**Hand-over after the visit to the machine builder**

They need a control transformer with a built-in 24 V DC rectifier, one per machine cabinet, 3,000 a year. It feeds the valves, relays and contactors. The same machine ships to countries with different supplies, and they want one stock item for all of them.

**Electrical**
- Supply: single phase, 50 or 60 Hz, at 230, 400, 415 or 460 V. Each must trim 15 V up or down on site.
- Outputs: 24 V DC at 10 A, and two separate 115 V AC circuits at 3 A each, all continuous.
- 24 V: mean within 10% at full load, ripple 5 V peak to peak at most.
- 115 V: within 10% from no load to full load, at nominal supply.
- IEC 61558-2-2, with a 4 kV test between supply and outputs. Earth path 0.1 ohm at most.
- Both supply lines and every output are fused. They stock 10 x 38 mm fuses, and spare fuse holders for 35 mm rail to IEC 60715; those spares must fit.

**Fitting**
- It stands on the cabinet floor, on four M6 bolts 125 mm apart across and 130 to 165 mm apart in depth, depending on the cabinet.
- Room: 190 mm wide, 300 mm deep and 280 mm high, our own wiring included. Hand space is kept free above that.
- 17 kg at most, as one fitter lifts it in.
- Air in the cabinet reaches 40 °C, with no fan. A locked door is the guard.
- Cabinets travel by lorry with everything fitted: allow 2 g in any direction.

**Service**
Terminals and fuses are reached from above. A fuse is changed by hand without tools, and must be clear of both contacts before anyone can take hold of it.

**Price**
They compare us with a plain transformer and a separate supply. We need a factory cost of about 180 euros.

**Design reasoning**

## What the outputs ask of the iron and copper

The loads take 24 V x 10 A = 240 W and 2 x 115 V x 3 A = 690 VA. The rectifier loses about 10 A x 2 V = 20 W, so the rating is about 950 VA. The hardest cases are full load at 50 Hz in 40 °C air, and a 2 g jolt on the lorry.

## Everything on top of the coil, or beside it

| Choice | Taken | Weighed against it | Why that loses |
|---|---|---|---|
| Layout | Deck above the transformer | Gear in front of it on the floor | The feet take 182 of the 300 mm. Holders (88.5) and terminals (27) fill 115 of the remaining 118, so no room is left for wires |
| Capacitor | Lying on the deck | Standing | 164 + 105 + 30 for its boots = 299 mm, over the 280 |
| Core | EI 150 laminations, coil on a bobbin | Toroid | Four windings and the primary's taps must be threaded through the ring, which works against 180 euros |
| Stack | 90 mm | 110 mm, same turns | Adds 2.2 kg of steel and longer turns to 14.8 kg, so passes 17 kg |
| Stack | 90 mm | 70 mm, same turns | 1.38 T x 90/70 = 1.77 T, in saturation |
| 24 V smoothing | One large capacitor | Regulator after it | The loads accept 10% and 5 V of ripple, so it is cost without need |
| 115 V fusing | Fuse in a single-pole 17.7 mm holder, return on a front terminal | Separate holders for the returns | Two more holders, 35 mm, would take the front terminals' place |

## One coil for four supplies

The centre leg is 50 x 90 mm, of which 95% is steel: 4,275 mm². At 1.31 V per turn and 50 Hz the peak flux density is 1.31 / (4.44 x 50 x 0.004275) = 1.38 T.

The primary has 364 turns. Its first 24 carry the trim taps, 12 turns apart: 12 x 1.31 = 15.7 V. The next taps, at 188, 318, 330 and 364 turns, give the four supplies. Beyond 230 V the current falls to 2.6 A, so the wire drops from 1.3 to 1.0 mm. Each 115 V winding has 92 turns of 1.12 mm wire. The rectifier winding has 16 turns of 3.35 x 1.8 mm flat wire for 19.5 A rms. At their highest currents they run at 3.0 to 3.6 A/mm².

The build is 19.5 mm in the 22.8 mm between bobbin tube and outer leg. Full-width barriers and an earthed screen part supply from outputs. The primary stops 2 mm short of the bobbin's cheeks and the secondaries 5 mm, so the path along a cheek is 2 + 1.2 + 5 = 8.2 mm.

The four core studs run in paper sleeves, with insulating washers at the rear. Without these, studs and brackets could close a turn round part of the flux. A strap welded across the top earths the nine packets that reach it. Their partners below are earthed only through the joints between them, which is to be tested.

## Smoothing 10 A and losing 20 W

A 22,000 µF capacitor bounds the ripple: 10 A x 10 ms / 22 mF = 4.5 V, even if it had to carry the load for a whole half-cycle.

The bridge hangs under a front corner of the deck. The steel deck is 2.28 mm thick and spreads heat poorly. A 3.04 mm aluminium sheet bonded beneath it conducts about six times as well (3.04 x 220 against 2.28 x 50). I estimate the junction at about 130 °C with the sheet and 185 °C without it, against a limit of 150 °C. About 31 mm stays open between core and sheet for rising air.

## A fuse that comes out dead

Open clips are cheapest, but the fitter would pull the fuse out of live contacts. Here the fuse lies in a carrier that swings up 65 degrees. It has then left both clips and slides out by hand. A moulded leaf clicks the carrier shut and open.

Each fuse clip and the tail that its wire is clamped to are one piece of bronze. These pieces lie in pockets between two housing halves, which are then welded, so the holder needs no assembly screws. Each holder hooks under one lip of a 35 mm rail, and a sprung latch goes under the other. The customer's spares fit the same rails.

## Feet, deck and terminals

Four folded brackets carry core and deck. Their slots take bolts from 126 to 168 mm apart. In a 2 g upward jolt each foot takes 14.8 x 2 x 9.81 / 4 = 73 N. With the bolt 36.2 mm from the wall, the bend sees 73 x 36.2 / 29.5 = 90 MPa, against at least 140 MPa yield.

The deck's front and rear edges fold up into windowed flanges. Six two-pole terminals snap over the bars above the windows, with all screws facing up. Plugs shut the mouths of the two 115 V poles at the front; the clamps behind them stay, as they hold the solder lugs.

## Materials and processes at 3,000 a year

| Piece | Material | Process | What it asks of the shape |
|---|---|---|---|
| E and I packets | Electrical steel M400-50A | Stamped, interlocked | I's blanked from the E's windows |
| Bobbin | PA6-GF30 V0 | Moulded | Draft, lead slots along the pull |
| Windings | Copper | Wound, varnished | Round corners |
| Brackets | Steel DC01 | Stamped, bent, zinc plated | Holes clear of bends |
| Deck | Steel DC01 | Laser cut, bent, zinc plated | Relief beside each flange |
| Core strap | Steel DC01 | Laser cut | Flat |
| Heat spreader | Aluminium 1050 | Laser cut, anodised | Flat |
| Holder halves | PA6 V0 | Moulded | Open at the split plane, 1.4 mm side walls |
| Carrier | PA6-GF30 V0 | Moulded | Leaf filled from its root |
| Latch | Acetal | Moulded | One slide |
| Fuse contacts | Phosphor bronze | Stamped, tinned | Bend radii of two to three thicknesses |
| Solder lugs | Brass C260 | Stamped, tinned | Plain strip |
| Cages, pressure plates | Steel DC01 | Stamped, zinc plated | Roof folded double for the thread |
| Terminal blocks | PA6 V0 | Moulded | Slides for mouths and screws |
| Mouth plugs | PA6 V0 | Moulded | Step that stops them in the mouth |
| Earth foot | Brass C260 | Laser cut, folded | Simple U |

Bought: rails, fuses, bridge, capacitor, studs, screws, ferrules and ties. Standard holders could also be bought; I have not compared the cost with moulding 18,000 a year.

## Order of assembly

1. Wind the bobbin, with a barrier after the primary, the screen and each 115 V winding, and a wrap round the whole.
2. Push in E packets from alternate ends and close each with its I.
3. Fit sleeves, studs and brackets, weld the strap on, then dip and bake.
4. Fit rails, spreader and bridge to the deck, and the deck to the brackets. Serrated washers bite through the varnish.
5. Tie down the capacitor; glue the plugs into the front terminals; fit terminals, holders and earth terminal.
6. Wire, fit the boots, test, and pack the loose 6 A fuses.

## Check against the brief

| Target | Verdict |
|---|---|
| Four supplies, 15 V trim | Met: 15.7 V steps |
| 24 V within 10% at 10 A | To be tested; estimate about 24 V |
| Ripple 5 V | Met at nominal capacitance: below 4.6 V. With a capacitor 20% under nominal the same bound is 5.7 V, so this is open: the true discharge time has to be worked out, then tested, or a larger capacitor chosen |
| 115 V within 10% | Unloaded met: 92 x 1.307 = 120 V; loaded, estimated at 115 V, to be tested |
| 4 kV, IEC 61558-2-2, earth 0.1 ohm | To be tested |
| Fuses and spare holders | Met: 10 x 38, one in each supply line and in the live line of each output. Single-pole spares fit the 35 mm rails and can replace any of the six holders. They could not replace one that also took a 115 V return, so the loads' returns go on the 0 V poles of the front terminals |
| Floor bolts | Met: 125 mm across, 126 to 168 mm in depth |
| 190 x 300 x 280 mm | Met: 169 wide, about 275 deep with wire loops, 247 high |
| 17 kg | Met: 14.8 kg |
| 40 °C, no fan | To be tested |
| 2 g | Upward, brackets at 90 MPa, below yield; sideways and all else to be tested |
| Service from above, by hand | Met in layout: screws face up, and the open carrier holds the fuse at least 5.5 mm from the rear jaws; opening force to be tested |
| 180 euros | Not costed, which must be done before release; served by the EI core without window scrap and unregulated smoothing |

Weak spots:
- The 24 V is unregulated and rises to about 28 V unloaded; the buyer has yet to say whether the valves and relays bear that.
- The 230 V tap needs 6 A supply fuses and the others 3 A. From the 400 V tap up, 6 A fuses leave the primary poorly protected, so the transformer is delivered linked for 400 V, with 3 A fuses fitted and a 6 A pair (not in the parts list yet) loose for 230 V; a forgotten change then only blows a fuse. One that is set back from 230 V can still keep its 6 A fuses by mistake, so the coil needs a thermal cut-out, which isn't in the model yet.
- No fuse stands between rectifier winding and bridge; a short there relies on the supply fuses, whose blowing time must be worked out against the heating of the wire.
- The front terminals lie ahead of the 115 V fuses, so the loads' live wires must go on the holders. One clamped at the front could overheat its winding, so the wire mouths of the two 115 V poles there are shut with glued plugs.
- Only the load drains the capacitor; a bleed resistor is to be added.
- Only latch friction and the wires hold the holders along their rails; end stops have to be fitted before the 2 g test.
- The deck overhangs the floor bolts, which need a spanner from the side. The room leaves only 190 - 169 = 21 mm for both sides together, so the buyer must be asked what access the cabinet gives.

design.py (build123d, millimetres) builds the pieces and their assembly, and ends with product, the parts list, where each made piece names the folder of its shop programs. Its other words: bodies: what moves as one, the first standing still; joins: how the copies of a body hold; joints: a tree, each at 0 in the pose drawn; after: joints that move first; holds_by: the pair that keeps a setting, or hand, or load; stops: copies that meet at the end of a range; followers: pushed along until they touch; springs: their two ends; order: each copy with the way it comes from, and how far; show: about six seconds of the product at work; stands: false if it is held, hung or bolted down; mounted: what a wall, door or bench holds; comes_out: pulls right out; part_of: the larger machine; limbs: a latch, tab or flap that bends as part of its piece; yearly: how many are made in a year; spec: the ratings, loads, sizes and flows of such a product; tools: tool points with their payload; harnesses: wires and cables with their ends, holds and runs, cut to length. Part 1 of 2:

FILE: design.py
"""Open-frame 948 VA control transformer: 230 to 460 V in, 24 V DC and 2 x 115 V out."""
from collections import namedtuple
from math import asin, cos, degrees, radians, sin, tan

from build123d import *


DRAFT = 0.5
SIDES = (-1, 1)

# Core: EI 150, in packets that enter the coil from alternate ends
LEG = 25
CORE_W, CORE_H, WINDOW_H = 6 * LEG, 5 * LEG, 3 * LEG
PACKETS, PACKET = 9, 10
STACK = PACKETS * PACKET
COIL_Z = 65
STUD_X, STUD_Z = 2.5 * LEG, 2 * LEG
STUD_D, STUD_L = 6, 120
CORE_HOLE, SLEEVE_D, SLEEVE_BORE, INSULATOR_T = 8, 7.6, 6.2, 1  # each stud is insulated at its rear end
STRAP_X, STRAP_W, STRAP_T, STRAP_TAG, STRAP_HOLE = 24.5, 8, 0.76, 10, 4

# Bobbin
BOBBIN_H, WINDING_H, TONGUE_PLAY, STACK_PLAY = 74.5, 70, 0.3, 0.9
TUBE_W, TUBE_L, TUBE_R = 2 * LEG + 4.4, STACK + 4.8, 2.5
CHEEK_W, CHEEK_FRONT, CHEEK_REAR = 99, 71, 77
SLOT_ROOT = 49
FRONT_SLOTS, FRONT_PITCH, FRONT_SLOT_W = 5, 14, 5.4
REAR_SLOTS, REAR_PITCH, REAR_SLOT_W, REAR_SLOT_L = 8, 7, 3.6, 13
NOTCH_PITCH, NOTCH_W, NOTCH_L = 10, 2, 6

# Radial build of the coil from the tube outward, with 0.1 of film over each layer of wire; it fills 86% of the window
LAYERS = {"Primary 230": 6.1, "Primary 460": 3.7, "Primary barrier": 0.5, "Screen": 0.2, "Screen barrier": 0.5,
          "Winding 115 A": 2.6, "Middle barrier": 0.3, "Winding 115 B": 2.6, "Outer barrier": 0.5,
          "Winding 20": 2.1, "Wrap": 0.4}
BULGE = 1.15  # of the coil's bare ends; its sides are pressed flat
# The copper stops short of the cheeks for creepage. Tape packs these margins, from the layer named up to each barrier
COPPER_H = {"Primary 230": 66, "Primary 460": 66, "Winding 115 A": 60, "Winding 115 B": 60, "Winding 20": 60}
MARGINS = {"Primary barrier": "Primary 230", "Middle barrier": "Winding 115 A", "Outer barrier": "Winding 115 B", "Wrap": "Winding 20"}
LEAD_GAP = 62  # in the upper margins
FOIL_W = 60  # of the screen, on a film as wide as the bobbin
TURNS = {"Primary 230": 188, "Primary 460": 176, "Winding 115 A": 92, "Winding 115 B": 92, "Winding 20": 16}
TAP_TURNS = {"Primary 230": {"+15 V": 0, "0 V": 12, "-15 V": 24, "230 V": 188}, "Primary 460": {"400 V": 130, "415 V": 142, "460 V": 176}}
VOLTS_PER_TURN = 230 / TURNS["Primary 460"]  # 1.38 T at 50 Hz

# Brackets and top plate
BEND_R = 1.5
DECK_Z, PLATE_T, BRACKET_T = 164, 2.28, 2.66
UNDER_Z = DECK_Z - PLATE_T
SLEEVE_L = STACK + 2 * BRACKET_T - 0.6  # through core and brackets
FOOT_L, FOOT_SLOT_AT, FOOT_SLOT, FOOT_SLOT_R = 46, 28.5, (8, 27), 3  # slots for M6 bolts
TOP_L, FIX_Y = 30, 25
PLATE_LEFT, PLATE_RIGHT, PLATE_Y, PLATE_CHAMFER = -86, 75, 95, 10
FLANGE_Y, FLANGE_TOP, WINDOW_Z, RELIEF = 99, 202.5, (171, 190), 2.5
Edge = namedtuple("Edge", "left right ear")  # a terminal flange, and the ear beside it that carries a rail
EDGES = {-1: Edge(-8.5, 34.5, 120), 1: Edge(-45, 29, 108)}
M4, M4_CLEAR = 4, 4.5
EARTH_STUD, RING_T, SERRATED_T = (-48, -6), 0.8, 0.8
WIRE_TIES, WIRE_TIE_SPAN, WIRE_TIE_SLOT = [(12.5, -70), (21.5, -70), (-21, 70)], 9, (3, 5)  # keep wires off the windows' edges
LABEL_T, LABEL_R = 0.2, 1.5
PLATE_LABEL, PLATE_LABEL_AT = (36, 44), (-32, 23)
RATING_LABEL, RATING_LABEL_AT = (35, 86), (-3, 72)
TEST_LABEL, TEST_LABEL_AT = (11, 38), (25.5, 80)

# Slotted hat rail 35 x 7.5 to IEC 60715
RAIL_W, RAIL_H, RAIL_T, TROUGH_W, RAIL_R, RAIL_SLOT, RAIL_PITCH = 35, 7.5, 1, 27, 0.8, (15, 5.3), 25
Rail = namedtuple("Rail", "x y length lift screws")
FRONT_RAIL = Rail(-45.5, -86.5, 70, 0, 48)
REAR_RAIL = Rail(-70, 86.5, 47, 8, 16)  # on two spacers

# Screw clamps
STRIP = 0.76
Clamp = namedtuple("Clamp", "width opening length t r screw screw_l tail driver entry")
SMALL = Clamp(6.8, 4.8, 6, 1.21, 0.61, 3, 12, 3.4, 4.9, (4.9, 7.2))  # for an ISO 8764 no. 1 blade, 4.5 across
LARGE = Clamp(10.6, 9, 8, 1.9, 1, 4, 16, 6.4, 6.4, (7.6, 10.5))  # for a no. 2 blade, 6 across
LAP_GAP, ENTRY_OVER = 0.15, 1.2
PAN_HEAD = {3: (5.6, 2.4), 4: (8, 3.1), 5: (9.5, 3.7)}
BUTTON_M4 = (7.6, 2.2)
Ferrule = namedtuple("Ferrule", "crimp length collar_w collar_h collar_l")
THIN, TWIN = Ferrule(1.8, 8.2, 3.6, 3.6, 6), Ferrule(2.8, 10, 4.6, 8.2, 8)

# Fuse holders: y along the holder, z from the face of the rail
PITCH, WALL = 17.7, 1.4
HALF, DEPTH = PITCH / 2, PITCH / 2 - WALL
END, NOSE, SHOULDER, TOP, HANDLE_TOP, SKIRT = 41.5, 22.5, 44, 61, 67, -5.5
RECESS, HOOK, LIP, HOOK_RELIEF = 17.7, 15.7, -1.1, 0.4  # DIN foot for a 35 mm rail with 1 mm lips
HEEL = [(RECESS + 4, SKIRT), (END, -3)]  # it slopes, so that the holder can be tilted off its rail
ROW_X = -81
CLAMP_Y, ROOM, BASEMENT, FLOOR, SLOT_H = 35.6, 30, 3.8, 23, 1
Pole = namedtuple("Pole", "x bar clamp vents columns")  # across, underside of the clamp's bar, clamp, heights and spans of the vents
SINGLE = Pole(0, 16.8, LARGE, (20, 22.5, 30.5, 33, 35.5), [(1, DEPTH - 0.5)])
VENT_H, TOP_VENT = 1.4, 41
DIMPLE_AT, DIMPLE_D, GROOVE_DEPTH = (26.5, 40.5), 2.2, 0.4
PEGS, PEG_D, PEG_L, BOSS_D = [(-24, 9), (25, 37)], 1.8, 2.5, 4
FUSE_D, FUSE_L, CAP_L, FUSE_Y, FUSE_Z = 10.3, 38, 9.5, -6.8, 37.5  # 10 x 38 to IEC 60269
# The rear jaws stand 5.5 or more from the fuse in the open carrier
JAW_Y, JAW_W, JAW_FLARE, JAW_LIP, JAW_R, SPINE, TAB = {-1: -21.5, 1: 10.6}, 5.5, 30, 2.4, 2 * STRIP, 8.4, 7.9
JAW_X, JAW_TOP, EAR_Z = (FUSE_D + STRIP) / 2, FUSE_Z + 1.5, (FUSE_Z - 3.5, FUSE_Z + 0.5)
RISER_Y, RISER_R = 27.2, 3 * STRIP
PIVOT, PIVOT_D, HUB_R, FACE_T, OPEN = (-16.6, 56.5), 2.5, 4.3, 1.5, 65
GUIDE_R, GUIDE_ANGLE, WEB_Y, HOOP_D, HOOP_Y = 38.2, 52.2, 20, 13.6, (-14.5, -10.5)
CRADLE_W, CRADLE_BACK, CRADLE_Z = 7.6, FUSE_Y - FUSE_L / 2 - 1.6, (FUSE_Z - 7, FUSE_Z + 6.5)
STOP_R, STOP_ANGLE, STOP_D, STOP_H, BUMP_H, SPOKE_T = 10, 93, 4, 3.3, 1.6, 2.5
SPOKE_ANGLE = STOP_ANGLE - OPEN - degrees(asin((STOP_D + SPOKE_T) / 2 / STOP_R))
# A tapered leaf's nib lifts 1 mm over a bump to latch the carrier shut, and over the stop to hold it open
NIB_R, NIB_D, NIB_PAST, LEAF_R, LEAF_T, LEAF_L, LEAF_Y = 12.5, 3, 12.7, 12.9, (1.4, 2.7), 16, (-11.2, 3.5)
NIB_ANGLE = STOP_ANGLE + NIB_PAST - OPEN
LATCH_W, LATCH_END, LATCH_Z, LATCH_TRAVEL, LATCH_SPARE = 10, -47, (-4.3, -1.65), 2.2, 0.6
LUG_Y, SPRING_D, SPRING_WIRE, SPRING_L, SPRING_Z = (-23, -20.5), 3.5, 0.5, 13, 0.4

# Two-pole transformer terminals: y outward from the middle of the flange, z from their underside
BLOCK_W, BLOCK_H, BLOCK_Z, BLOCK_BACK, BLOCK_FRONT, POLE_X = 17, 20.5, 187, -3.8, 23, 4.1
BLOCK_ROWS = {1: (-34, 4), -1: (4.5, 2)}  # first block's middle, and how many
MOUTH_Z, MOUTH_BACK, FUNNEL, BEVEL_Z, BLOCK_CLAMP_Y, BLOCK_SCREW_L = 3.2, 8, (16.4, 15.5), 5.5, 12.5, 6
BARB_W, BARB = 13, 0.5
LUG_W, LUG_T, LUG_AT, LUG_END, LUG_R = 3.4, 1.52, 7.5, -4.5, 1.25
GUARD_W, GUARD_EARS, GUARD_NOSE, GUARD_R = 4, (6.4, 1.2), 1.5, 0.4  # pressure plate
LUG_TOP = MOUTH_Z + SMALL.t + LUG_T

# Earth terminal: y along it, z from the face of the rail
EARTH_W, EARTH_END, EARTH_TOP, EARTH_CLAMP_Y = 12.4, 25, 40, 10.5
FOOT_T, FOOT_R, FOOT_TOP, FOOT_NECK, FOOT_END, FOOT_SHOULDER, FOOT_SCREW_L = 1.52, 1.25, 23, 6, 22, 12, 20
BAR, BAR_ROOM, SADDLE_L, NUT_BAR_L, NUT_BAR_TOP = 6.35, 6.8, 46.4, 9.5, 17.5

# Rectifier and capacitor
BRIDGE_AT, BRIDGE_W, BRIDGE_H, BRIDGE_TAB, TAB_L, SPADE_L = (52.5, -79.5), 28.6, 7.8, 9, 11, 24
# Leads the bridge's 20 W into the whole plate
SPREADER_T, SPREADER = 3.04, [(-14, -94), (67, -94), (67, -49), (49, -49), (32, -43), (32, 88), (-40, 88), (-40, -78), (-14, -78)]
BRIDGE_Z = UNDER_Z - SPREADER_T
CAN_D, CAN_L, CAN_X, CAN_END = 51.6, 105, 43, 55
POST_D, POST_H, POST_PITCH, POST_TILT = 13, 9, 22.2, 15
BOOT_D, BOOT_L, SPOUT_D, SPOUT_BORE, SPOUT_L, SPOUT_AT = 17, 30, 11.6, 8.6, 15, 12
TIE_W, TIE_T, TIE_YS, TIE_SPAN, TIE_SLOT = 7.6, 1.8, (-38, 40), 14, 6


def span(u0, u1, v0, v1):
    return [(u0, v0), (u1, v0), (u1, v1), (u0, v1)]


def mirrored(half):
    """The points of one side, followed by those of the other."""
    return half + [(-u, v) for u, v in reversed(half)]


def bent(path, t, r=0):
    """Section of a strip whose middle line follows the path."""
    with BuildSketch() as section:
        with BuildLine():
            if len(path) > 2:
                FilletPolyline(path, radius=r + t / 2)
            else:
                Line(path)
        trace(line_width=t)
    return section.sketch


def swung(radius, angle):
    """A place about the carrier's pivot; 0 is straight below it."""
    return PIVOT[0] + radius * sin(radians(angle)), PIVOT[1] - radius * cos(radians(angle))


def on_leaf(length, aside=0):
    """A place on the detent's leaf, from its nib."""
    y, z = swung(LEAF_R + aside, NIB_ANGLE)
    return y + length * cos(radians(NIB_ANGLE)), z + length * sin(radians(NIB_ANGLE))


# ---- Core and coil

def make_e_packet():
    with BuildPart() as packet:
        with BuildSketch(Plane.XZ):
            Polygon(span(-CORE_W / 2, CORE_W / 2, -CORE_H / 2, WINDOW_H / 2))
            with GridLocations(3 * LEG, 0, 2, 1):
                Rectangle(LEG, WINDOW_H, mode=Mode.SUBTRACT)
            with Locations((-STUD_X, -STUD_Z), (STUD_X, -STUD_Z)):
                Circle(CORE_HOLE / 2, mode=Mode.SUBTRACT)
        extrude(amount=PACKET / 2, both=True)
    return packet.part


def make_i_packet():
    with BuildPart() as packet:
        with BuildSketch(Plane.XZ):
            Polygon(span(-CORE_W / 2, CORE_W / 2, WINDOW_H / 2, CORE_H / 2))
            with Locations((-STUD_X, STUD_Z), (STUD_X, STUD_Z)):
                Circle(CORE_HOLE / 2, mode=Mode.SUBTRACT)
        extrude(amount=PACKET / 2, both=True)
    return packet.part


def make_ring(bore, outside, height):
    with BuildPart() as ring:
        with BuildSketch():
            Circle(outside / 2)
            Circle(bore / 2, mode=Mode.SUBTRACT)
        extrude(amount=height)
    return ring.part


def make_sleeve():
    return make_ring(SLEEVE_BORE, SLEEVE_D, SLEEVE_L)


def make_core_strap():
    with BuildPart() as strap:
        with BuildSketch() as outline:
            Polygon(span(-STRAP_W / 2, STRAP_W / 2, -STACK / 2, STACK / 2 + STRAP_TAG))
            fillet(outline.vertices(), 1)
            with Locations((0, (STACK + STRAP_TAG) / 2)):
                Circle(STRAP_HOLE / 2, mode=Mode.SUBTRACT)
        extrude(amount=STRAP_T)
    return strap.part


def bobbin_openings():
    """Bore and lead slots of the upper half."""
    with BuildPart() as openings:
        with BuildSketch():
            Rectangle(2 * LEG + TONGUE_PLAY, STACK + STACK_PLAY)
        extrude(amount=BOBBIN_H / 2, taper=-DRAFT)
        with BuildSketch(Plane.XY.offset(BOBBIN_H / 2)):
            finger = CHEEK_FRONT - SLOT_ROOT - 0.2
            with Locations((0, -SLOT_ROOT)):
                Rectangle((FRONT_SLOTS - 1) * FRONT_PITCH + FRONT_SLOT_W, finger + 3, align=(Align.CENTER, Align.MAX))
                with GridLocations(FRONT_PITCH, 0, FRONT_SLOTS - 1, 1):
                    SlotOverall(2 * finger, FRONT_PITCH - FRONT_SLOT_W, rotation=90, mode=Mode.SUBTRACT)
            with Locations((0, SLOT_ROOT)), GridLocations(REAR_PITCH, 0, REAR_SLOTS, 1):
                Rectangle(REAR_SLOT_W, REAR_SLOT_L, align=(Align.CENTER, Align.MIN))
            with Locations((0, CHEEK_REAR)), GridLocations(NOTCH_PITCH, 0, REAR_SLOTS, 1):
                Rectangle(NOTCH_W, NOTCH_L, align=(Align.CENTER, Align.MAX))
        extrude(amount=(WINDING_H - BOBBIN_H) / 2)
    return openings.part


def make_bobbin():
    """Its bore takes the tongue of an EI 150 core."""
    slope = tan(radians(DRAFT))
    with BuildPart() as bobbin:
        with BuildSketch() as tube:
            x, y = TUBE_W / 2, TUBE_L / 2 - slope * TUBE_W / 2
            Polygon((x, y), (0, TUBE_L / 2), (-x, y), (-x, -y), (0, -TUBE_L / 2), (x, -y))
            fillet(tube.vertices().filter_by(lambda v: abs(v.X) > 1), TUBE_R)
        extrude(amount=BOBBIN_H / 2)
        with BuildSketch(Plane.XZ):
            Polygon([(0, WINDING_H / 2), *mirrored([(CHEEK_W / 2, WINDING_H / 2 + slope * CHEEK_W / 2), (CHEEK_W / 2, BOBBIN_H / 2)])])
        extrude(amount=CHEEK_REAR, both=True)
        with BuildSketch() as cheek:
            Polygon(span(-CHEEK_W / 2, CHEEK_W / 2, -CHEEK_FRONT, CHEEK_REAR))
            fillet(cheek.vertices().group_by(Axis.Y)[0], 7)
            fillet(cheek.vertices().group_by(Axis.Y)[-1], 3)
        extrude(amount=BOBBIN_H / 2, mode=Mode.INTERSECT)
        add(bobbin_openings(), mode=Mode.SUBTRACT)
        mirror(about=Plane.XY)
    return bobbin.part


def build_under(name):
    return sum(list(LAYERS.values())[:list(LAYERS).index(name)])


def coil_section(inner, outer):
    with BuildSketch() as section:
        for build, mode in (outer, Mode.ADD), (inner, Mode.SUBTRACT):
            RectangleRounded(TUBE_W + 2 * build, TUBE_L + 2 * BULGE * build, TUBE_R + build, mode=mode)
    return section.sketch


def make_layer(name):
    inner = build_under(name)
    with BuildPart() as layer:
        extrude(coil_section(inner, inner + LAYERS[name]), COPPER_H.get(name, WINDING_H) / 2, both=True)
        if name in MARGINS:
            copper, leads = MARGINS[name], 1 if "Primary" in name else -1
            for end in SIDES:
                with BuildSketch(Plane.XY.offset(end * WINDING_H / 2)):
                    add(coil_section(build_under(copper), inner))
                    if end > 0:
                        Polygon(span(-LEAD_GAP / 2, LEAD_GAP / 2, leads * STACK / 2, leads * CHEEK_REAR), mode=Mode.SUBTRACT)
                extrude(amount=(WINDING_H - COPPER_H[copper]) / 2, dir=(0, 0, -end))
    return layer.part


# ---- Frame

BRACKET_PATH = [(-FOOT_L, BRACKET_T / 2), (-BRACKET_T / 2, BRACKET_T / 2),
                (-BRACKET_T / 2, UNDER_Z - BRACKET_T / 2), (TOP_L, UNDER_Z - BRACKET_T / 2)]
FLANGE_PATH = [(PLATE_Y, DECK_Z - PLATE_T / 2), (FLANGE_Y, DECK_Z - PLATE_T / 2), (FLANGE_Y, FLANGE_TOP)]
FIXINGS = [(i * STUD_X, j * FIX_Y) for j in SIDES for i in SIDES]
RAIL_SCREWS = [(rail.x + i * rail.screws / 2, rail.y) for rail in (FRONT_RAIL, REAR_RAIL) for i in SIDES]
WIRE_TIE_SLOTS = sorted({(x + i * WIRE_TIE_SPAN / 2, y) for x, y in WIRE_TIES for i in SIDES})


def make_bracket():
    with BuildPart() as bracket:
        with BuildSketch(Plane.YZ):
            add(bent(BRACKET_PATH, BRACKET_T, BEND_R))
        extrude(amount=LEG / 2, both=True)
        ends = bracket.edges().filter_by(Axis.Z).group_by(Axis.Y)
        fillet(ends[0] + ends[-1], BEND_R)
        with BuildSketch(Plane.XZ):
            with Locations((0, COIL_Z - STUD_Z), (0, COIL_Z + STUD_Z)):
                Circle(CORE_HOLE / 2)
        extrude(amount=BRACKET_T, mode=Mode.SUBTRACT)
        with BuildSketch(), Locations((0, -FOOT_SLOT_AT)):
            RectangleRounded(*FOOT_SLOT, FOOT_SLOT_R)
        extrude(amount=BRACKET_T, mode=Mode.SUBTRACT)
        with Locations((0, STACK / 2 - FIX_Y, UNDER_Z)):
            Hole(M4_CLEAR / 2, BRACKET_T)
    return bracket.part


def deck_outline():
    """The flat part of the top plate, with its plain holes."""
    with BuildSketch() as deck:
        Polygon(span(PLATE_LEFT, PLATE_RIGHT, -PLATE_Y, PLATE_Y))
        chamfer(deck.vertices().group_by(Axis.X)[-1], PLATE_CHAMFER)
        for side, edge in EDGES.items():
            Polygon(span(PLATE_LEFT, edge.left - RELIEF, 0, side * edge.ear))
        corners = deck.vertices().group_by(Axis.Y)
        chamfer(corners[0] + corners[-1], 3)
        with Locations(*FIXINGS, *RAIL_SCREWS, BRIDGE_AT):
            Circle(M4_CLEAR / 2, mode=Mode.SUBTRACT)
        with Locations([(CAN_X + i * TIE_SPAN / 2, y) for y in TIE_YS for i in SIDES]):
            RectangleRounded(TIE_SLOT, TIE_W + 1.4, 1, mode=Mode.SUBTRACT)
        with Locations(WIRE_TIE_SLOTS):
            RectangleRounded(*WIRE_TIE_SLOT, 1, mode=Mode.SUBTRACT)
    return deck.sketch


def flange_window(side):
    """Its ends keep the row of terminals in place by their barbs."""
    first, count = BLOCK_ROWS[side]
    with BuildSketch() as window:
        Polygon(span(first - BARB_W / 2 - 0.2, first + (count - 1) * BLOCK_W + BARB_W / 2 + 0.2, *WINDOW_Z))
        fillet(window.vertices(), 0.8)
    return window.sketch


def make_top_plate():
    with BuildPart() as plate:
        with BuildSketch(Plane.XY.offset(UNDER_Z)):
            add(deck_outline())
            with Locations(EARTH_STUD):
                Circle(M4 / 2, mode=Mode.SUBTRACT)
        extrude(amount=PLATE_T)
        for side, edge in EDGES.items():
            with BuildSketch(Plane.YZ.offset(edge.left)):
                add(bent([(side * y, z) for y, z in FLANGE_PATH], PLATE_T, BEND_R))
            extrude(amount=edge.right - edge.left, dir=(1, 0, 0))
            with BuildSketch(Plane.XZ.offset(-side * FLANGE_Y)):
                add(flange_window(side))
            extrude(amount=PLATE_T, both=True, mode=Mode.SUBTRACT)
    return plate.part


def make_heat_spreader():
    with BuildPart() as spreader:
        with BuildSketch() as outline:
            Polygon(SPREADER)
            fillet(outline.vertices(), 2)
            with Locations(BRIDGE_AT):
                Circle(M4_CLEAR / 2, mode=Mode.SUBTRACT)
            with Locations(WIRE_TIE_SLOTS):
                RectangleRounded(*WIRE_TIE_SLOT, 1, mode=Mode.SUBTRACT)
        extrude(amount=SPREADER_T)
    return spreader.part


def make_label(size):
    with BuildPart() as label:
        with BuildSketch():
            RectangleRounded(*size, LABEL_R)
        extrude(amount=LABEL_T)
    return label.part


# ---- Screw clamp

def cage_path(clamp):
    x, floor = (clamp.width - clamp.t) / 2, -clamp.opening - STRIP - clamp.t / 2
    roof = 1.5 * clamp.t + LAP_GAP
    return [(clamp.screw / 2 + 0.4, clamp.t / 2), (-x, clamp.t / 2), (-x, floor), (x, floor), (x, roof), (-x, roof)]


def make_cage(clamp):
    """Folded from strip; the thread runs through both layers of its roof."""
    with BuildPart() as cage:
        with BuildSketch(Plane.XZ):
            add(bent(cage_path(clamp), clamp.t, clamp.r))
        extrude(amount=clamp.length / 2, both=True)
        Hole(clamp.screw / 2, 3 * clamp.t)
    return cage.part


def clamp_room(clamp, y, floor, bar_top, roof):
    """Room for a cage and its screw. The head lies between a step and a ledge, which takes the screwdriver's push."""
    seat, step = bar_top + clamp.screw_l - 0.2, bar_top + clamp.screw_l + PAN_HEAD[clamp.screw][1] + 0.2
    wide, neck, narrow = clamp.length / 2 + 0.2, clamp.screw / 2 + 0.15, clamp.driver / 2 + 0.05
    side = [(wide, floor), (wide, seat - 1.2), (neck, seat - 1.2), (neck, seat), (wide, seat), (wide, step), (narrow, step), (narrow, roof)]
    return [(y + u, z) for u, z in mirrored(side)]


# ---- Fuse holder

def holder_outline():
    """Outside of both halves together."""
    with BuildPart() as outline:
        with BuildSketch(Plane.YZ) as side:
            Polygon(mirrored([(RECESS, 0), (RECESS, SKIRT), (END, SKIRT), (END, SHOULDER), (NOSE, SHOULDER), (NOSE, TOP)]))
            Polygon((RECESS, LIP), (HOOK, LIP - HOOK_RELIEF), (HOOK, SKIRT + 2), (RECESS, SKIRT))
            Polygon(*HEEL, (END, SKIRT), mode=Mode.SUBTRACT)
            fillet(side.vertices().filter_by(lambda v: v.Y == SHOULDER and abs(v.X) == NOSE), 2)
            fillet(side.vertices().filter_by(lambda v: v.Y == TOP or v.Y == SHOULDER and abs(v.X) == END), 0.8)
        extrude(amount=HALF, taper=DRAFT)
        with BuildSketch(Plane.YZ.offset(HALF)):  # grooves along the skirt, and dimples beside the nose
            Polygon(span(-END, -HEEL[0][0], SKIRT + 1.1, SKIRT + 2.1))
            Polygon([(y, z + 1.1) for y, z in HEEL] + [(y, z + 2.1) for y, z in reversed(HEEL)])
            with Locations(mirrored([DIMPLE_AT])):
                Circle(DIMPLE_D / 2)
        extrude(amount=-GROOVE_DEPTH, mode=Mode.SUBTRACT)
        mirror(about=Plane.YZ)
    return outline.part


def holder_ports(pole, way):
    """Wire entry and vents toward an end (way -1 or 1), or the screwdriver holes (way 0)."""
    clamp = pole.clamp
    with BuildPart() as ports:
        if way:
            with BuildSketch(Plane.XZ.offset(-way * (CLAMP_Y + clamp.length / 2 + 0.1))):
                width, height = clamp.entry
                Polygon(span(pole.x - width / 2, pole.x + width / 2, pole.bar + ENTRY_OVER - height, pole.bar + ENTRY_OVER))
                for z in pole.vents:
                    for column in pole.columns:
                        Polygon(span(*column, z - VENT_H / 2, z + VENT_H / 2))
            with BuildSketch(Plane.XZ.offset(-way * (CLAMP_Y + 1))):
                for i in SIDES:
                    Polygon(span(i * 1.2, i * (DEPTH - 1), TOP_VENT - VENT_H / 2, TOP_VENT + VENT_H / 2))
            extrude(amount=20, dir=(0, way, 0))
        else:
            with BuildSketch(Plane.XY.offset(SHOULDER - WALL - 0.5)):
                with Locations([(pole.x, i * CLAMP_Y) for i in SIDES]):
                    Circle(clamp.driver / 2)
            extrude(amount=40)
    return ports.part


def make_holder_half(pole, side):
    """Right (1) or left (-1) half, with the clamp rooms of that pole. Its open side lies at x = 0."""
    inner, roof, bridge = NOSE - WALL, SHOULDER - WALL, FLOOR + SLOT_H
    guide, mouth = swung(GUIDE_R, GUIDE_ANGLE), swung(GUIDE_R, 99)
    behind = [swung(GUIDE_R + 1.6, angle) for angle in (53.5, 61, 69.5)]
    with BuildPart() as half:
        add(holder_outline())
        split(bisect_by=Plane.YZ)
        with BuildSketch(Plane.YZ):
            with BuildLine():  # the curved wall keeps the fuse in its carrier as it is swung home
                Polyline(guide, (guide[0], FLOOR), (-ROOM, FLOOR), (-ROOM, SHOULDER - 1), (-inner, SHOULDER - 1), (-inner, mouth[1]), mouth)
                RadiusArc(mouth, guide, GUIDE_R)
            make_face()
            Polygon((behind[0][0], FLOOR), (ROOM, FLOOR), (ROOM, behind[-1][1]), *reversed(behind))
            Polygon(span(FUSE_Y - TAB - WALL, FUSE_Y + TAB + WALL, FLOOR, bridge + 1.2), mode=Mode.SUBTRACT)
            Polygon(span(-ROOM, ROOM, BASEMENT, FLOOR - WALL))
            Polygon(span(FUSE_Y - TAB + 1.6, FUSE_Y + TAB - 1.6, BASEMENT, bridge))
            Polygon(span(-RECESS - WALL, ROOM, WALL, BASEMENT))
            Polygon((RECESS + WALL, SKIRT + WALL), (HEEL[0][0], SKIRT + WALL), (END - WALL, HEEL[1][1] + WALL),
                    (END - WALL, BASEMENT - WALL), (RECESS + WALL, BASEMENT - WALL))
            Polygon(span(WALL - END, LUG_Y[0] - SPRING_L - WALL, LATCH_Z[1] + WALL, BASEMENT - WALL))
            for end in SIDES:
                Polygon(clamp_room(pole.clamp, end * CLAMP_Y, BASEMENT, pole.bar + STRIP, roof))
        extrude(amount=DEPTH, taper=DRAFT, mode=Mode.SUBTRACT)
        with BuildSketch(Plane.YZ):  # latch channel and spring pocket
            Polygon(span(-END - 1, -HOOK, LATCH_Z[0] - 0.15, LATCH_Z[1] + 0.15))
            Polygon(span(LUG_Y[0] - SPRING_L, LUG_Y[1] + LATCH_SPARE, LATCH_Z[1], BASEMENT - WALL))
            Polygon(span(LUG_Y[1], -HOOK, LATCH_Z[1], -0.1))
        extrude(amount=LATCH_W / 2 + 0.15, taper=DRAFT, mode=Mode.SUBTRACT)
        with BuildSketch(Plane.YZ):  # slots whose ends hold the contacts against the fuse's drag
            for end in SIDES:
                Polygon(span(FUSE_Y + end * (TAB - 0.2), end * ROOM, FLOOR, bridge))
                Polygon(span(end * (RISER_Y - RISER_R - STRIP / 2), end * ROOM, FLOOR - WALL - 1, FLOOR))
        extrude(amount=SPINE / 2 + 0.15, taper=DRAFT, mode=Mode.SUBTRACT)
        with BuildSketch(Plane.YZ):  # slots for the clamps' tails
            for end in SIDES:
                Polygon(span(end * (ROOM - 2), end * CLAMP_Y, pole.bar, pole.bar + SLOT_H))
        extrude(amount=abs(pole.x) + pole.clamp.tail / 2 + 0.15, taper=DRAFT, mode=Mode.SUBTRACT)
        with BuildSketch(Plane.YZ.offset(DEPTH)), Locations(PEGS):
            Circle(BOSS_D / 2)
        extrude(amount=-DEPTH, taper=DRAFT)
        with BuildSketch(Plane.YZ), Locations(PEGS):
            Circle(PEG_D / 2 + (0.05 if side < 0 else 0))
        if side > 0:
            extrude(amount=-PEG_L)
        else:
            extrude(amount=PEG_L + 0.4, mode=Mode.SUBTRACT)
        for angle, height in (STOP_ANGLE, STOP_H), (NIB_ANGLE + NIB_PAST, BUMP_H):
            with BuildSketch(Plane.YZ.offset(DEPTH)), Locations(swung(STOP_R, angle)):
                Circle(STOP_D / 2)
            extrude(amount=-height, taper=DRAFT)
        with BuildSketch(Plane.YZ.offset(DEPTH)):
            with Locations(PIVOT):
                Circle(PIVOT_D / 2 + 0.1)
            if side < 0:
                with Locations([(end * CLAMP_Y, TOP_VENT) for end in SIDES]):
                    Rectangle(3.6, 2)
        extrude(amount=WALL, mode=Mode.SUBTRACT)
        if side < 0:
            mirror(about=Plane.YZ, mode=Mode.REPLACE)
        for way in -1, 0, 1:
            add(holder_ports(pole, way), mode=Mode.SUBTRACT)
    return half.part


def carrier_cores():
    """The fuse's bore, and the finger notch under the handle."""
    with BuildPart() as cores:
        with BuildSketch(Plane.XZ.offset(FUSE_L / 2 + 0.1 - FUSE_Y)), Locations((0, FUSE_Z)):
            Circle(FUSE_D / 2 + 0.15)
        extrude(amount=-70, taper=-DRAFT)
        with BuildSketch(Plane.XZ.offset(-5)), Locations((0, TOP + 2)):
            Rectangle(9, 4.2)
        extrude(amount=-37, taper=-DRAFT)
    return cores.part


def make_carrier():
    face, back, front = PIVOT[1] + HUB_R, FUSE_Y - FUSE_L / 2, FUSE_Y + FUSE_L / 2
    width, (low, high) = DEPTH - 0.25, CRADLE_Z
    with BuildPart() as carrier:
        with BuildSketch(Plane.YZ):  # face with its rounded heel
            with Locations(PIVOT):
                Circle(HUB_R)
                Circle(HUB_R - FACE_T, mode=Mode.SUBTRACT)
            Polygon(span(-NOSE, PIVOT[0], PIVOT[1], TOP), mode=Mode.INTERSECT)
            Polygon(span(PIVOT[0], NOSE - WALL - 0.4, face - FACE_T, face))
            Polygon(span(1, NOSE - WALL - 0.4, face, TOP + 1))
        extrude(amount=width, taper=DRAFT)
        with BuildSketch(Plane.YZ):  # handle
            Polygon((0.5, TOP), (NOSE - 0.5, TOP), (NOSE - 0.5, HANDLE_TOP - 0.5), (2.5, HANDLE_TOP))
        extrude(amount=HALF - 0.3, taper=DRAFT)
        with BuildSketch(Plane.YZ.offset(HALF - 0.3)):
            Polygon(span(6, NOSE, TOP + 3, TOP + 4))
        extrude(amount=-GROOVE_DEPTH, mode=Mode.SUBTRACT)
        with BuildSketch(Plane.YZ):  # web
            Polygon((1 - WEB_Y, high - 1), (front - 6, high - 1), (WEB_Y, 54), (WEB_Y, face - 1), (-17.5, face - 1), (-WEB_Y, 57))
            Polygon(span(*LEAF_Y, FUSE_Z, face), mode=Mode.SUBTRACT)
        extrude(amount=1)
        with BuildSketch(Plane.YZ):  # cradle, narrow enough to pass between the jaws; it leaves the outer cap free to pinch
            Polygon(span(CRADLE_BACK, front - CAP_L, low, FUSE_Z - 4.2))
            Polygon(span(CRADLE_BACK, back - 0.1, low, FUSE_Z + 4.2))
            Polygon(span(-WEB_Y, front - 5, FUSE_Z + 4.2, high))
        extrude(amount=CRADLE_W / 2, taper=DRAFT)
        with BuildSketch(Plane.YZ):  # spoke that passes between the housing's bumps and meets its stops
            add(bent((swung(-3.2, SPOKE_ANGLE), swung(13, SPOKE_ANGLE)), SPOKE_T))
        extrude(amount=DEPTH - BUMP_H - 0.3, taper=DRAFT)
        with BuildSketch(Plane.YZ):  # leaf with its nib, and the pivot's boss
            tip, root = LEAF_T
            Polygon(on_leaf(0, -tip / 2), on_leaf(0, tip / 2), on_leaf(LEAF_L + 5, root / 2), on_leaf(LEAF_L + 5, -root / 2))
            with Locations(swung(NIB_R, NIB_ANGLE)):
                Circle(NIB_D / 2)
            with Locations(PIVOT):
                Circle(PIVOT_D / 2 + 0.5)
        extrude(amount=width, taper=DRAFT)
        with BuildSketch(Plane.YZ.offset(width)), Locations(PIVOT):
            Circle(PIVOT_D / 2)
        extrude(amount=WALL)
        mirror(about=Plane.YZ)
        with BuildSketch(Plane.XZ.offset(-HOOP_Y[1])), Locations((0, FUSE_Z)):  # hoop that carries the cradle's tongue
            Circle(HOOP_D / 2)
        extrude(amount=HOOP_Y[1] - HOOP_Y[0])
        add(carrier_cores(), mode=Mode.SUBTRACT)
    return carrier.part


FLARE_OUT, FLARE_ON = JAW_LIP * sin(radians(JAW_FLARE)), JAW_LIP * cos(radians(JAW_FLARE))
EAR_Y = JAW_Y[-1] + JAW_W / 2
# The front cap arrives end first, so the front jaws also flare backward
EAR_PATH = [(EAR_Y, -JAW_X), (EAR_Y + 1.2, -JAW_X), (EAR_Y + 1.2 + FLARE_ON, -JAW_X - FLARE_OUT)]


# A fork that grips the cap of a 10 x 38 fuse; it is bent closer than it sits
JAW_PATH = mirrored([(-JAW_X - FLARE_OUT, JAW_TOP + FLARE_ON), (-JAW_X, JAW_TOP), (-JAW_X, FLOOR + STRIP / 2)])


def bar_path(pole, end):
    """Outward from under the jaws, and down to the clamp where that lies lower."""
    top, tail = FLOOR + STRIP / 2, pole.bar + STRIP / 2
    riser = [(RISER_Y, top), (RISER_Y, tail)] if tail < top else []
    return [(end * FUSE_Y + TAB, top), *riser, (CLAMP_Y + pole.clamp.length / 2, tail)]


def contact_bar(pole, end, more=0):
    """Seen from above; laid flat, it is longer by more."""
    with BuildSketch() as bar:
        Polygon(span(-SPINE / 2, SPINE / 2, FUSE_Y + end * TAB, end * (ROOM - 0.1 + more)))
        half = pole.clamp.tail / 2
        Polygon(span(pole.x - half, pole.x + half, end * (ROOM - 1.7 + more), end * (CLAMP_Y + pole.clamp.length / 2 + more)))
    return bar.sketch


def make_contact(pole, end):
    """Fuse clip and clamp tail in one."""
    with BuildPart() as contact:
        with BuildSketch(Plane.YZ):
            add(bent([(end * y, z) for y, z in bar_path(pole, end)], STRIP, RISER_R))
        extrude(amount=HALF, both=True)
        with BuildSketch():
            add(contact_bar(pole, end))
        extrude(amount=FUSE_Z, mode=Mode.INTERSECT)
        with BuildSketch(Plane.XZ.offset(-JAW_Y[end])):
            add(bent(JAW_PATH, STRIP, JAW_R))
        extrude(amount=JAW_W / 2, both=True)
        if end < 0:
            with BuildSketch(Plane.XY.offset(EAR_Z[0])):
                for i in SIDES:
                    add(bent([(i * x, y) for y, x in EAR_PATH], STRIP, JAW_R))
            extrude(amount=EAR_Z[1] - EAR_Z[0], dir=(0, 0, 1))
    return contact.part


def latch_eye():
    with BuildPart() as eye:
        with Locations((0, LATCH_END + 2.8, LATCH_Z[0])):
            Box(6, 2.4, 20, align=(Align.CENTER, Align.CENTER, Align.MIN))
    return eye.part


def make_latch():
    low, high = LATCH_Z
    with BuildPart() as latch:
        with BuildSketch(Plane.YZ):
            Polygon((LATCH_END, low), (-HOOK - LATCH_TRAVEL - LATCH_SPARE, low), (-HOOK, low + LATCH_TRAVEL), (-HOOK, LIP),
                    (LUG_Y[1], LIP), (LUG_Y[1], high), (LATCH_END, high))
            Polygon(span(*LUG_Y, high, SPRING_Z + 1.8))
            Polygon(span(LUG_Y[1], RECESS - RAIL_W, high, -0.35))  # shoulder that the spring presses on the rail's edge
        extrude(amount=LATCH_W / 2, taper=DRAFT)
        mirror(about=Plane.YZ)
        with BuildSketch(Plane.XZ.offset(-LUG_Y[0] - 1)), Locations((0, SPRING_Z)):  # guides the spring and ends the travel
            Circle(1.1)
        extrude(amount=SPRING_L - LATCH_TRAVEL + 1)
        add(latch_eye(), mode=Mode.SUBTRACT)
    return latch.part


def make_latch_spring():
    return make_ring(SPRING_D - 2 * SPRING_WIRE, SPRING_D, SPRING_L)


# ---- Transformer terminal

def block_cores(way):
    """Mouths ("+Y"), screw holes ("+Z") or lug slots ("-Z") of both poles."""
    cage_h = SMALL.opening + STRIP + 3 * SMALL.t + LAP_GAP + 0.2
    poles = [i * POLE_X for i in SIDES]
    with BuildPart() as cores:
        if way == "+Y":
            for y, top in (MOUTH_BACK, MOUTH_Z + cage_h), FUNNEL:
                with BuildSketch(Plane.XZ.offset(-y)), Locations([(x, MOUTH_Z) for x in poles]):
                    Rectangle(SMALL.width + 0.3, top - MOUTH_Z, align=(Align.CENTER, Align.MIN))
                extrude(amount=y - 40, taper=-DRAFT)
        elif way == "+Z":
            with BuildSketch(Plane.XY.offset(MOUTH_Z + cage_h - 0.5)), Locations([(x, BLOCK_CLAMP_Y) for x in poles]):
                Circle(PAN_HEAD[SMALL.screw][0] / 2 + 0.1)
            extrude(amount=20, taper=-DRAFT)
        else:
            back = LUG_AT - LUG_T / 2 - 0.2  # a wall here keeps the lug in its cage
            for y0, y1, width, top in ((back, BLOCK_FRONT - 2.5, LUG_W + 0.4, LUG_TOP + 0.3),
                                       (back, MOUTH_BACK + 0.1, 6, BLOCK_H - 2), (2.7, back - 1.3, 6, BLOCK_H - 2)):
                with BuildSketch(Plane.XY.offset(top)), Locations([(x, (y0 + y1) / 2) for x in poles]):
                    Rectangle(width, y1 - y0)
                extrude(amount=-top - 15, taper=-DRAFT)
    return cores.part


def make_terminal_block():
    slot, catch = PLATE_T / 2 + 0.02, WINDOW_Z[1] - BLOCK_Z - 0.3
    with BuildPart() as block:
        with BuildSketch(Plane.YZ) as side:
            Polygon((BLOCK_BACK, 0), (BLOCK_FRONT, 0), (BLOCK_FRONT, BEVEL_Z), (BLOCK_FRONT - 4.5, BLOCK_H), (BLOCK_BACK, BLOCK_H))
            fillet(side.vertices().group_by(Axis.Y)[-1], 1)
            Polygon(span(-slot, slot, 0, FLANGE_TOP - BLOCK_Z), mode=Mode.SUBTRACT)
        extrude(amount=BLOCK_W / 2, taper=DRAFT)
        with BuildSketch(Plane.YZ):  # barb that snaps under the flange's bar
            Polygon((-slot - 0.5, 0.3), (-slot, 0.3), (BARB - slot, catch - 0.4), (BARB - slot, catch), (-slot - 0.5, catch))
        extrude(amount=BARB_W / 2, taper=DRAFT)
        mirror(about=Plane.YZ)
        for way in "+Y", "+Z", "-Z":
            add(block_cores(way), mode=Mode.SUBTRACT)
    return block.part


LUG_PATH = [(LUG_AT, LUG_END), (LUG_AT, LUG_TOP - LUG_T / 2), (BLOCK_CLAMP_Y + SMALL.length / 2, LUG_TOP - LUG_T / 2)]


def make_solder_lug():
    with BuildPart() as lug:
        with BuildSketch(Plane.YZ):
            add(bent(LUG_PATH, LUG_T, LUG_R))
        extrude(amount=LUG_W / 2, both=True)
    return lug.part


GUARD_BACK, GUARD_BEND = MOUTH_BACK + 0.15, BLOCK_CLAMP_Y + SMALL.length / 2 + 0.4
GUARD_PATH = [(GUARD_BACK, -STRIP / 2), (GUARD_BEND, -STRIP / 2),
              (GUARD_BEND + GUARD_NOSE * cos(radians(30)), GUARD_NOSE * sin(radians(30)) - STRIP / 2)]


def make_pressure_plate():
    """Lies between screw and wire. Its ears stay behind the cage, and its nose leads the wire under it."""
    with BuildPart() as plate:
        with BuildSketch(Plane.YZ):
            add(bent(GUARD_PATH, STRIP, GUARD_R))
        extrude(amount=GUARD_W / 2, both=True)
        with Locations((0, GUARD_BACK, 0)):
            Box(*GUARD_EARS, STRIP, align=(Align.CENTER, Align.MIN, Align.MAX))
    return plate.part


def make_mouth_plug():
    """Shuts the mouth of a pole that may take no wire. Its step meets the back of the funnel, clear of the pressure plate."""
    back, top = FUNNEL
    with BuildPart() as plug:
        with BuildSketch(Plane.YZ):
            Polygon((back, top - 0.1), (back, top - 2.5), (back + 1.3, top - 2.5), (back + 1.3, MOUTH_Z), (back + 3.3, MOUTH_Z), (back + 3.3, top - 0.1))
        extrude(amount=SMALL.width / 2 + 0.1, taper=DRAFT)
        mirror(about=Plane.YZ)
    return plug.part


# ---- Earth terminal

# The middle screw pushes the saddle on to the rail's lips and draws the foot's hooks up under them
FOOT_X = (BAR_ROOM + FOOT_T) / 2
FOOT_PATH = mirrored([(-FOOT_X, SKIRT + 1.3), (-FOOT_X, FOOT_TOP - FOOT_T / 2)])
FOOT_TAIL = EARTH_CLAMP_Y + SMALL.length / 2
# One cheek of the foot; its hooks reach under the lips of the 35 mm rail
FOOT_CHEEK = mirrored([(11, SKIRT + 1.3), (11, 0.2), (RECESS, 0.2), (RECESS, -RAIL_T), (HOOK, -RAIL_T), (HOOK, SKIRT + 1.3),
                       (FOOT_END, SKIRT + 1.3), (FOOT_END, FOOT_SHOULDER), (FOOT_NECK, FOOT_SHOULDER), (FOOT_NECK, FOOT_TOP)])
FOOT_WINDOW, FOOT_HOLE = span(-BAR_ROOM / 2, BAR_ROOM / 2, NUT_BAR_TOP - BAR_ROOM, NUT_BAR_TOP), 3.4


def make_earth_foot():
    with BuildPart() as foot:
        with BuildSketch(Plane.XZ):
            add(bent(FOOT_PATH, FOOT_T, FOOT_R))
        extrude(amount=FOOT_END, both=True)
        with BuildSketch(Plane.YZ):
            Polygon(FOOT_CHEEK)
            Polygon(FOOT_WINDOW, mode=Mode.SUBTRACT)
        extrude(amount=EARTH_W, both=True, mode=Mode.INTERSECT)
        with Locations((0, 0, FOOT_TOP)):
            Box(SMALL.tail, 2 * FOOT_TAIL, FOOT_T, align=(Align.CENTER, Align.CENTER, Align.MAX))
            Hole(FOOT_HOLE / 2, FOOT_T)
    return foot.part


def make_earth_saddle():
    """Lies across both lips of the rail."""
    with BuildPart() as saddle:
        Box(BAR, SADDLE_L, BAR)
    return saddle.part


def make_earth_nut_bar():
    """Lies in the windows of the foot."""
    with BuildPart() as bar:
        Box(NUT_BAR_L, BAR, BAR)
        Hole(SMALL.screw / 2)
    return bar.part


def earth_outline():
    with BuildPart() as outline:
        with BuildSketch(Plane.YZ):
            Polygon(mirrored([(RECESS, 4), (RECESS, SKIRT), (EARTH_END, SKIRT), (EARTH_END, 7.5), (EARTH_END - 1, 8.5),
                              (EARTH_END - 1, 25), (16, EARTH_TOP), (3.5, EARTH_TOP), (3.5, EARTH_TOP - 3)]))
        extrude(amount=EARTH_W / 2, taper=DRAFT)
        with BuildSketch(Plane.YZ.offset(EARTH_W / 2)):  # marking strips along the slopes
            for end in SIDES:
                Polygon([(end * y, z) for y, z in ((5, 38.5), (15, 38.5), (22.5, 24.5), (20, 24.5), (13.7, 36.2), (5, 36.2))])
        extrude(amount=-GROOVE_DEPTH, mode=Mode.SUBTRACT)
    return outline.part


def make_earth_half():
    """Two of these, one turned round, close over the foot. Its open side lies at x = 0."""
    depth, entry, peg = EARTH_W / 2 - 1.2, FOOT_TOP - FOOT_T - TWIN.crimp / 2, (19, FOOT_SHOULDER + 2.3)
    with BuildPart() as half:
        add(earth_outline())
        with BuildSketch(Plane.YZ):
            Polygon(span(-FOOT_END - 0.2, FOOT_END + 0.2, SKIRT + 1.2, FOOT_SHOULDER + 0.2))
            Polygon(mirrored([(FOOT_TAIL + 0.2, FOOT_SHOULDER), (FOOT_TAIL + 0.2, FOOT_TOP + 1), (FOOT_NECK, FOOT_TOP + 1), (FOOT_NECK, EARTH_TOP - 4.5)]))
            for end in SIDES:
                Polygon(clamp_room(SMALL, end * EARTH_CLAMP_Y, FOOT_TOP, FOOT_TOP, EARTH_TOP - 2))
                Polygon([(end * y, z) for y, z in ((15.2, 26.5), (21.5, 26.5), (15.2, 38))])
        extrude(amount=depth, taper=DRAFT, mode=Mode.SUBTRACT)
        with BuildSketch(Plane.YZ):  # wire entries, and notches that keep the saddle
            Polygon(span(-EARTH_END, EARTH_END, entry - 4.4, entry + 4.4))
            Polygon(span(-SADDLE_L / 2 - 0.3, SADDLE_L / 2 + 0.3, -0.4, BAR + 0.4))
        extrude(amount=BAR_ROOM / 2, taper=DRAFT, mode=Mode.SUBTRACT)
        with Locations([(0, y, EARTH_TOP) for y in (-EARTH_CLAMP_Y, 0, EARTH_CLAMP_Y)]):
            Hole(SMALL.driver / 2, 5)
        with Locations(Plane.YZ):
            with Locations(peg):
                Cylinder(PEG_D / 2, 2 * PEG_L)
            with Locations((-peg[0], peg[1])):
                Hole(PEG_D / 2 + 0.05, PEG_L + 0.4)
    return half.part


def boot_cores(way):
    with BuildPart() as core:
        if way == "-Z":
            with BuildSketch(Plane.XZ) as section:
                Polygon(span(0, POST_D / 2 - 0.4, -15, BOOT_L - 2))
                fillet(section.vertices().group_by(Axis.X)[-1].sort_by(Axis.Y)[-1], 5)
            revolve(axis=Axis.Z)
        else:
            with BuildSketch(Plane.YZ.offset(-4)), Locations((0, SPOUT_AT)):
                Circle(SPOUT_BORE / 2)
            extrude(amount=-30)
    return core.part


def make_boot():
    with BuildPart() as boot:
        Cylinder(BOOT_D / 2, BOOT_L, align=(Align.CENTER, Align.CENTER, Align.MIN))
        fillet(boot.edges().sort_by(Axis.Z)[-1], 7)
        with BuildSketch(Plane.YZ), Locations((0, SPOUT_AT)):
            Circle(SPOUT_D / 2)
        extrude(amount=-SPOUT_L)
        for way in "-Z", "-X":
            add(boot_cores(way), mode=Mode.SUBTRACT)
    return boot.part


# ---- Bought parts

def make_screw(d, length, head=None):
    """With a cross-recessed pan head, or a button head with a hexagon socket."""
    head_d, head_h = head or PAN_HEAD[d]
    with BuildPart() as screw:
        Cylinder(head_d / 2, head_h, align=(Align.CENTER, Align.CENTER, Align.MIN))
        fillet(screw.edges().sort_by(Axis.Z)[-1], head_h * (0.8 if head else 0.55))
        Cylinder(d / 2, length, align=(Align.CENTER, Align.CENTER, Align.MAX))
        with BuildSketch(Plane.XY.offset(head_h)):
            if head:
                RegularPolygon(1.25, 6, major_radius=False)
            else:
                Rectangle(d, d / 5)
                Rectangle(d / 5, d)
        extrude(amount=-head_h / 2, mode=Mode.SUBTRACT)
    return screw.part


def make_nut(d, flats, height):
    with BuildPart() as nut:
        with BuildSketch():
            RegularPolygon(flats / 2, 6, major_radius=False)
            Circle(d / 2, mode=Mode.SUBTRACT)
        extrude(amount=height)
    return nut.part


def make_rail(length):
    web = (TROUGH_W - RAIL_T) / 2
    with BuildPart() as hat:
        with BuildSketch(Plane.YZ):
            add(bent(mirrored([(-RAIL_W / 2, -RAIL_T / 2), (-web, -RAIL_T / 2), (-web, RAIL_T / 2 - RAIL_H)]), RAIL_T, RAIL_R))
        extrude(amount=length / 2, both=True)
        with BuildSketch(), GridLocations(RAIL_PITCH, 0, length // RAIL_PITCH + 1, 1):
            SlotOverall(*RAIL_SLOT)
        extrude(amount=-RAIL_H, mode=Mode.SUBTRACT)
    return hat.part


def make_stud():
    with BuildPart() as stud:
        Cylinder(STUD_D / 2, STUD_L, align=(Align.CENTER, Align.CENTER, Align.MAX))
        chamfer(stud.edges().filter_by(GeomType.CIRCLE), 0.6)
    return stud.part


def make_fuse():
    with BuildPart() as fuse:
        Cylinder(FUSE_D / 2 - 0.3, FUSE_L)
        with Locations([(0, 0, i * (FUSE_L - CAP_L) / 2) for i in SIDES]):
            Cylinder(FUSE_D / 2, CAP_L)
    return fuse.part


def make_ferrule(size):
    """As crimped; it points along +z from its tip."""
    with BuildPart() as ferrule:
        Box(size.crimp, size.crimp, size.length, align=(Align.CENTER, Align.CENTER, Align.MIN))
        with BuildSketch(Plane.XY.offset(size.length)):
            RectangleRounded(size.collar_w, size.collar_h, size.collar_w / 2 - 0.1)
        extrude(amount=size.collar_l)
    return ferrule.part


TABS = [(i * BRIDGE_TAB, j * BRIDGE_TAB) for j in SIDES for i in SIDES]


def make_bridge():
    with BuildPart() as bridge:
        with BuildSketch():
            RectangleRounded(BRIDGE_W, BRIDGE_W, 2)
            Circle(2.6, mode=Mode.SUBTRACT)
        extrude(amount=-BRIDGE_H)
        with BuildSketch(Plane.XY.offset(-BRIDGE_H)), Locations(TABS):  # 6.3 x 0.8 tabs
            Rectangle(0.8, 6.3)
        extrude(amount=-TAB_L)
    return bridge.part


def make_spade():
    with BuildPart() as spade:
        with BuildSketch():
            RectangleRounded(4.4, 8.6, 1.5)
        extrude(amount=-SPADE_L / 2)
        Cylinder(2.9, SPADE_L, align=(Align.CENTER, Align.CENTER, Align.MAX))
        Box(0.75, 6.3, 2 * (TAB_L - 3), mode=Mode.SUBTRACT)
    return spade.part


POSTS = [(i * POST_PITCH / 2 * sin(radians(POST_TILT)), i * POST_PITCH / 2 * cos(radians(POST_TILT))) for i in (1, -1)]


def make_capacitor():
    """Along z, with its deck at z = 0."""
    with BuildPart() as can:
        Cylinder(CAN_D / 2, CAN_L, align=(Align.CENTER, Align.CENTER, Align.MAX))
        fillet(can.edges().filter_by(GeomType.CIRCLE), 2)
        with Locations((0, 0, -7)):
            Torus(CAN_D / 2 + 1, 2.2, mode=Mode.SUBTRACT)
        Hole(CAN_D / 2 - 3.5, 1)
        with Locations([(x, -z, -1) for x, z in POSTS]):
            Cylinder(POST_D / 2, POST_H + 1, align=(Align.CENTER, Align.CENTER, Align.MIN))
        with Locations([(x, -z, POST_H) for x, z in POSTS]):
            Hole(2.5, 9)
    return can.part


def make_tie():
    """Round the can, through two slots and under the plate."""
    under, bar = -CAN_D / 2 - PLATE_T, (TIE_SPAN - TIE_SLOT) / 2
    with BuildPart() as tie:
        with BuildSketch(Plane.XZ):
            for grow, mode in (TIE_T, Mode.ADD), (0, Mode.SUBTRACT):
                Circle(CAN_D / 2 + grow, mode=mode)
                Polygon(span(-bar - grow, bar + grow, under - grow, 0), mode=mode)
            with PolarLocations(CAN_D / 2 + 3, 1, 40):
                RectangleRounded(6, 10, 1)
        extrude(amount=TIE_W / 2, both=True)
    return tie.part


# ---- Where things stand

ALONG_Y = Rot(-90, 0, 0)
PACKET_PLACES = [Location((0, (k - PACKETS // 2) * PACKET, COIL_Z), (0, 180 * (k % 2), 0)) for k in range(PACKETS)]
STUDS = [(i * STUD_X, COIL_Z + j * STUD_Z) for i in SIDES for j in SIDES]
STUD_ENDS = [Location((x, j * (STACK / 2 + BRACKET_T), z), (-90 * j, 0, 0)) for j in SIDES for x, z in STUDS]
WASHERS = STUD_ENDS[:4] + [place * Pos(0, 0, INSULATOR_T) for place in STUD_ENDS[4:]]
CORE_TOP = COIL_Z + CORE_H / 2


def on_rail(rail, x):
    return Vector(x, rail.y, DECK_Z + rail.lift + RAIL_H)


# Holders 1 to 6 serve 115 V B, 115 V A, 24 V, 0 V, and the two sides of the supply.
# Each latch draws its holder forward until the root of the fixed hook meets the rail.
HOLDERS = [on_rail(rail, ROW_X + (k + 0.5) * PITCH) + (0, RAIL_W / 2 - RECESS, 0) for rail, k in
           ((FRONT_RAIL, 0), (FRONT_RAIL, 1), (FRONT_RAIL, 2), (FRONT_RAIL, 3), (REAR_RAIL, 0), (REAR_RAIL, 1))]

EARTH = on_rail(REAR_RAIL, ROW_X - EARTH_W / 2)
BLOCKS = [Location((x + k * BLOCK_W, side * FLANGE_Y, BLOCK_Z), 90 - 90 * side) for side, (x, count) in BLOCK_ROWS.items() for k in range(count)]
BLOCK_POLES = [Pos(i * POLE_X, 0, 0) * block for block in BLOCKS for i in SIDES]
LINKED = (2, 4)  # the poles of the 0 and 400 V taps, which take the links from the supply fuses
PLUGGED = (9, 11)  # the 115 V poles, which lie ahead of their fuses
CAN = Vector(CAN_X, CAN_END, DECK_Z + CAN_D / 2)
POST_TOPS = [CAN + (x, POST_H, z) for x, z in POSTS]
SPADES = [Vector(BRIDGE_AT) + (x, y, BRIDGE_Z - BRIDGE_H - 3) for x, y in (TABS[0], TABS[3])]

Grip = namedtuple("Grip", "cage tip size ferrule way")  # roof of the cage, tip of the screw, size and tip of the ferrule, way out along y


def rising_grip(at, clamp, bar_t, ferrule, way):
    """The screw stands on the bar; it has drawn the cage up against the ferrule, if there is one."""
    lift = clamp.opening + STRIP - bar_t - ferrule.crimp if ferrule else clamp.r / 2
    return Grip(at + (0, 0, lift), at, ferrule, ferrule and at + (0, -way * (clamp.length / 2 + 0.05), -bar_t - ferrule.crimp / 2), way)


def holder_grips(holders, poles, ferrule):
    return [rising_grip(at + (pole.x, end * CLAMP_Y, pole.bar + STRIP), pole.clamp, STRIP, ferrule if end * at.Y < 0 else None, end)
            for at in holders for pole in poles for end in SIDES]


def block_grip(k):
    """The cage stands still; its screw brings the pressure plate down on the lug, or on a ferrule that lies there."""
    at, wire = (BLOCK_POLES[k] * Pos(0, BLOCK_CLAMP_Y, LUG_TOP)).position, THIN.crimp if k in LINKED else 0
    return Grip(at + (0, 0, SMALL.opening + STRIP - LUG_T), at + (0, 0, wire + STRIP), THIN if wire else None, at + (0, -SMALL.length / 2, wire / 2), 1)


# Those of the earth terminal
SMALL_GRIPS = [rising_grip(EARTH + (0, end * EARTH_CLAMP_Y, FOOT_TOP), SMALL, FOOT_T, TWIN if end < 0 else None, end) for end in SIDES]
BLOCK_GRIPS = [block_grip(k) for k in range(len(BLOCK_POLES))]
LARGE_GRIPS = holder_grips(HOLDERS[:2], (SINGLE,), THIN) + holder_grips(HOLDERS[2:4], (SINGLE,), TWIN) + holder_grips(HOLDERS[4:], (SINGLE,), THIN)
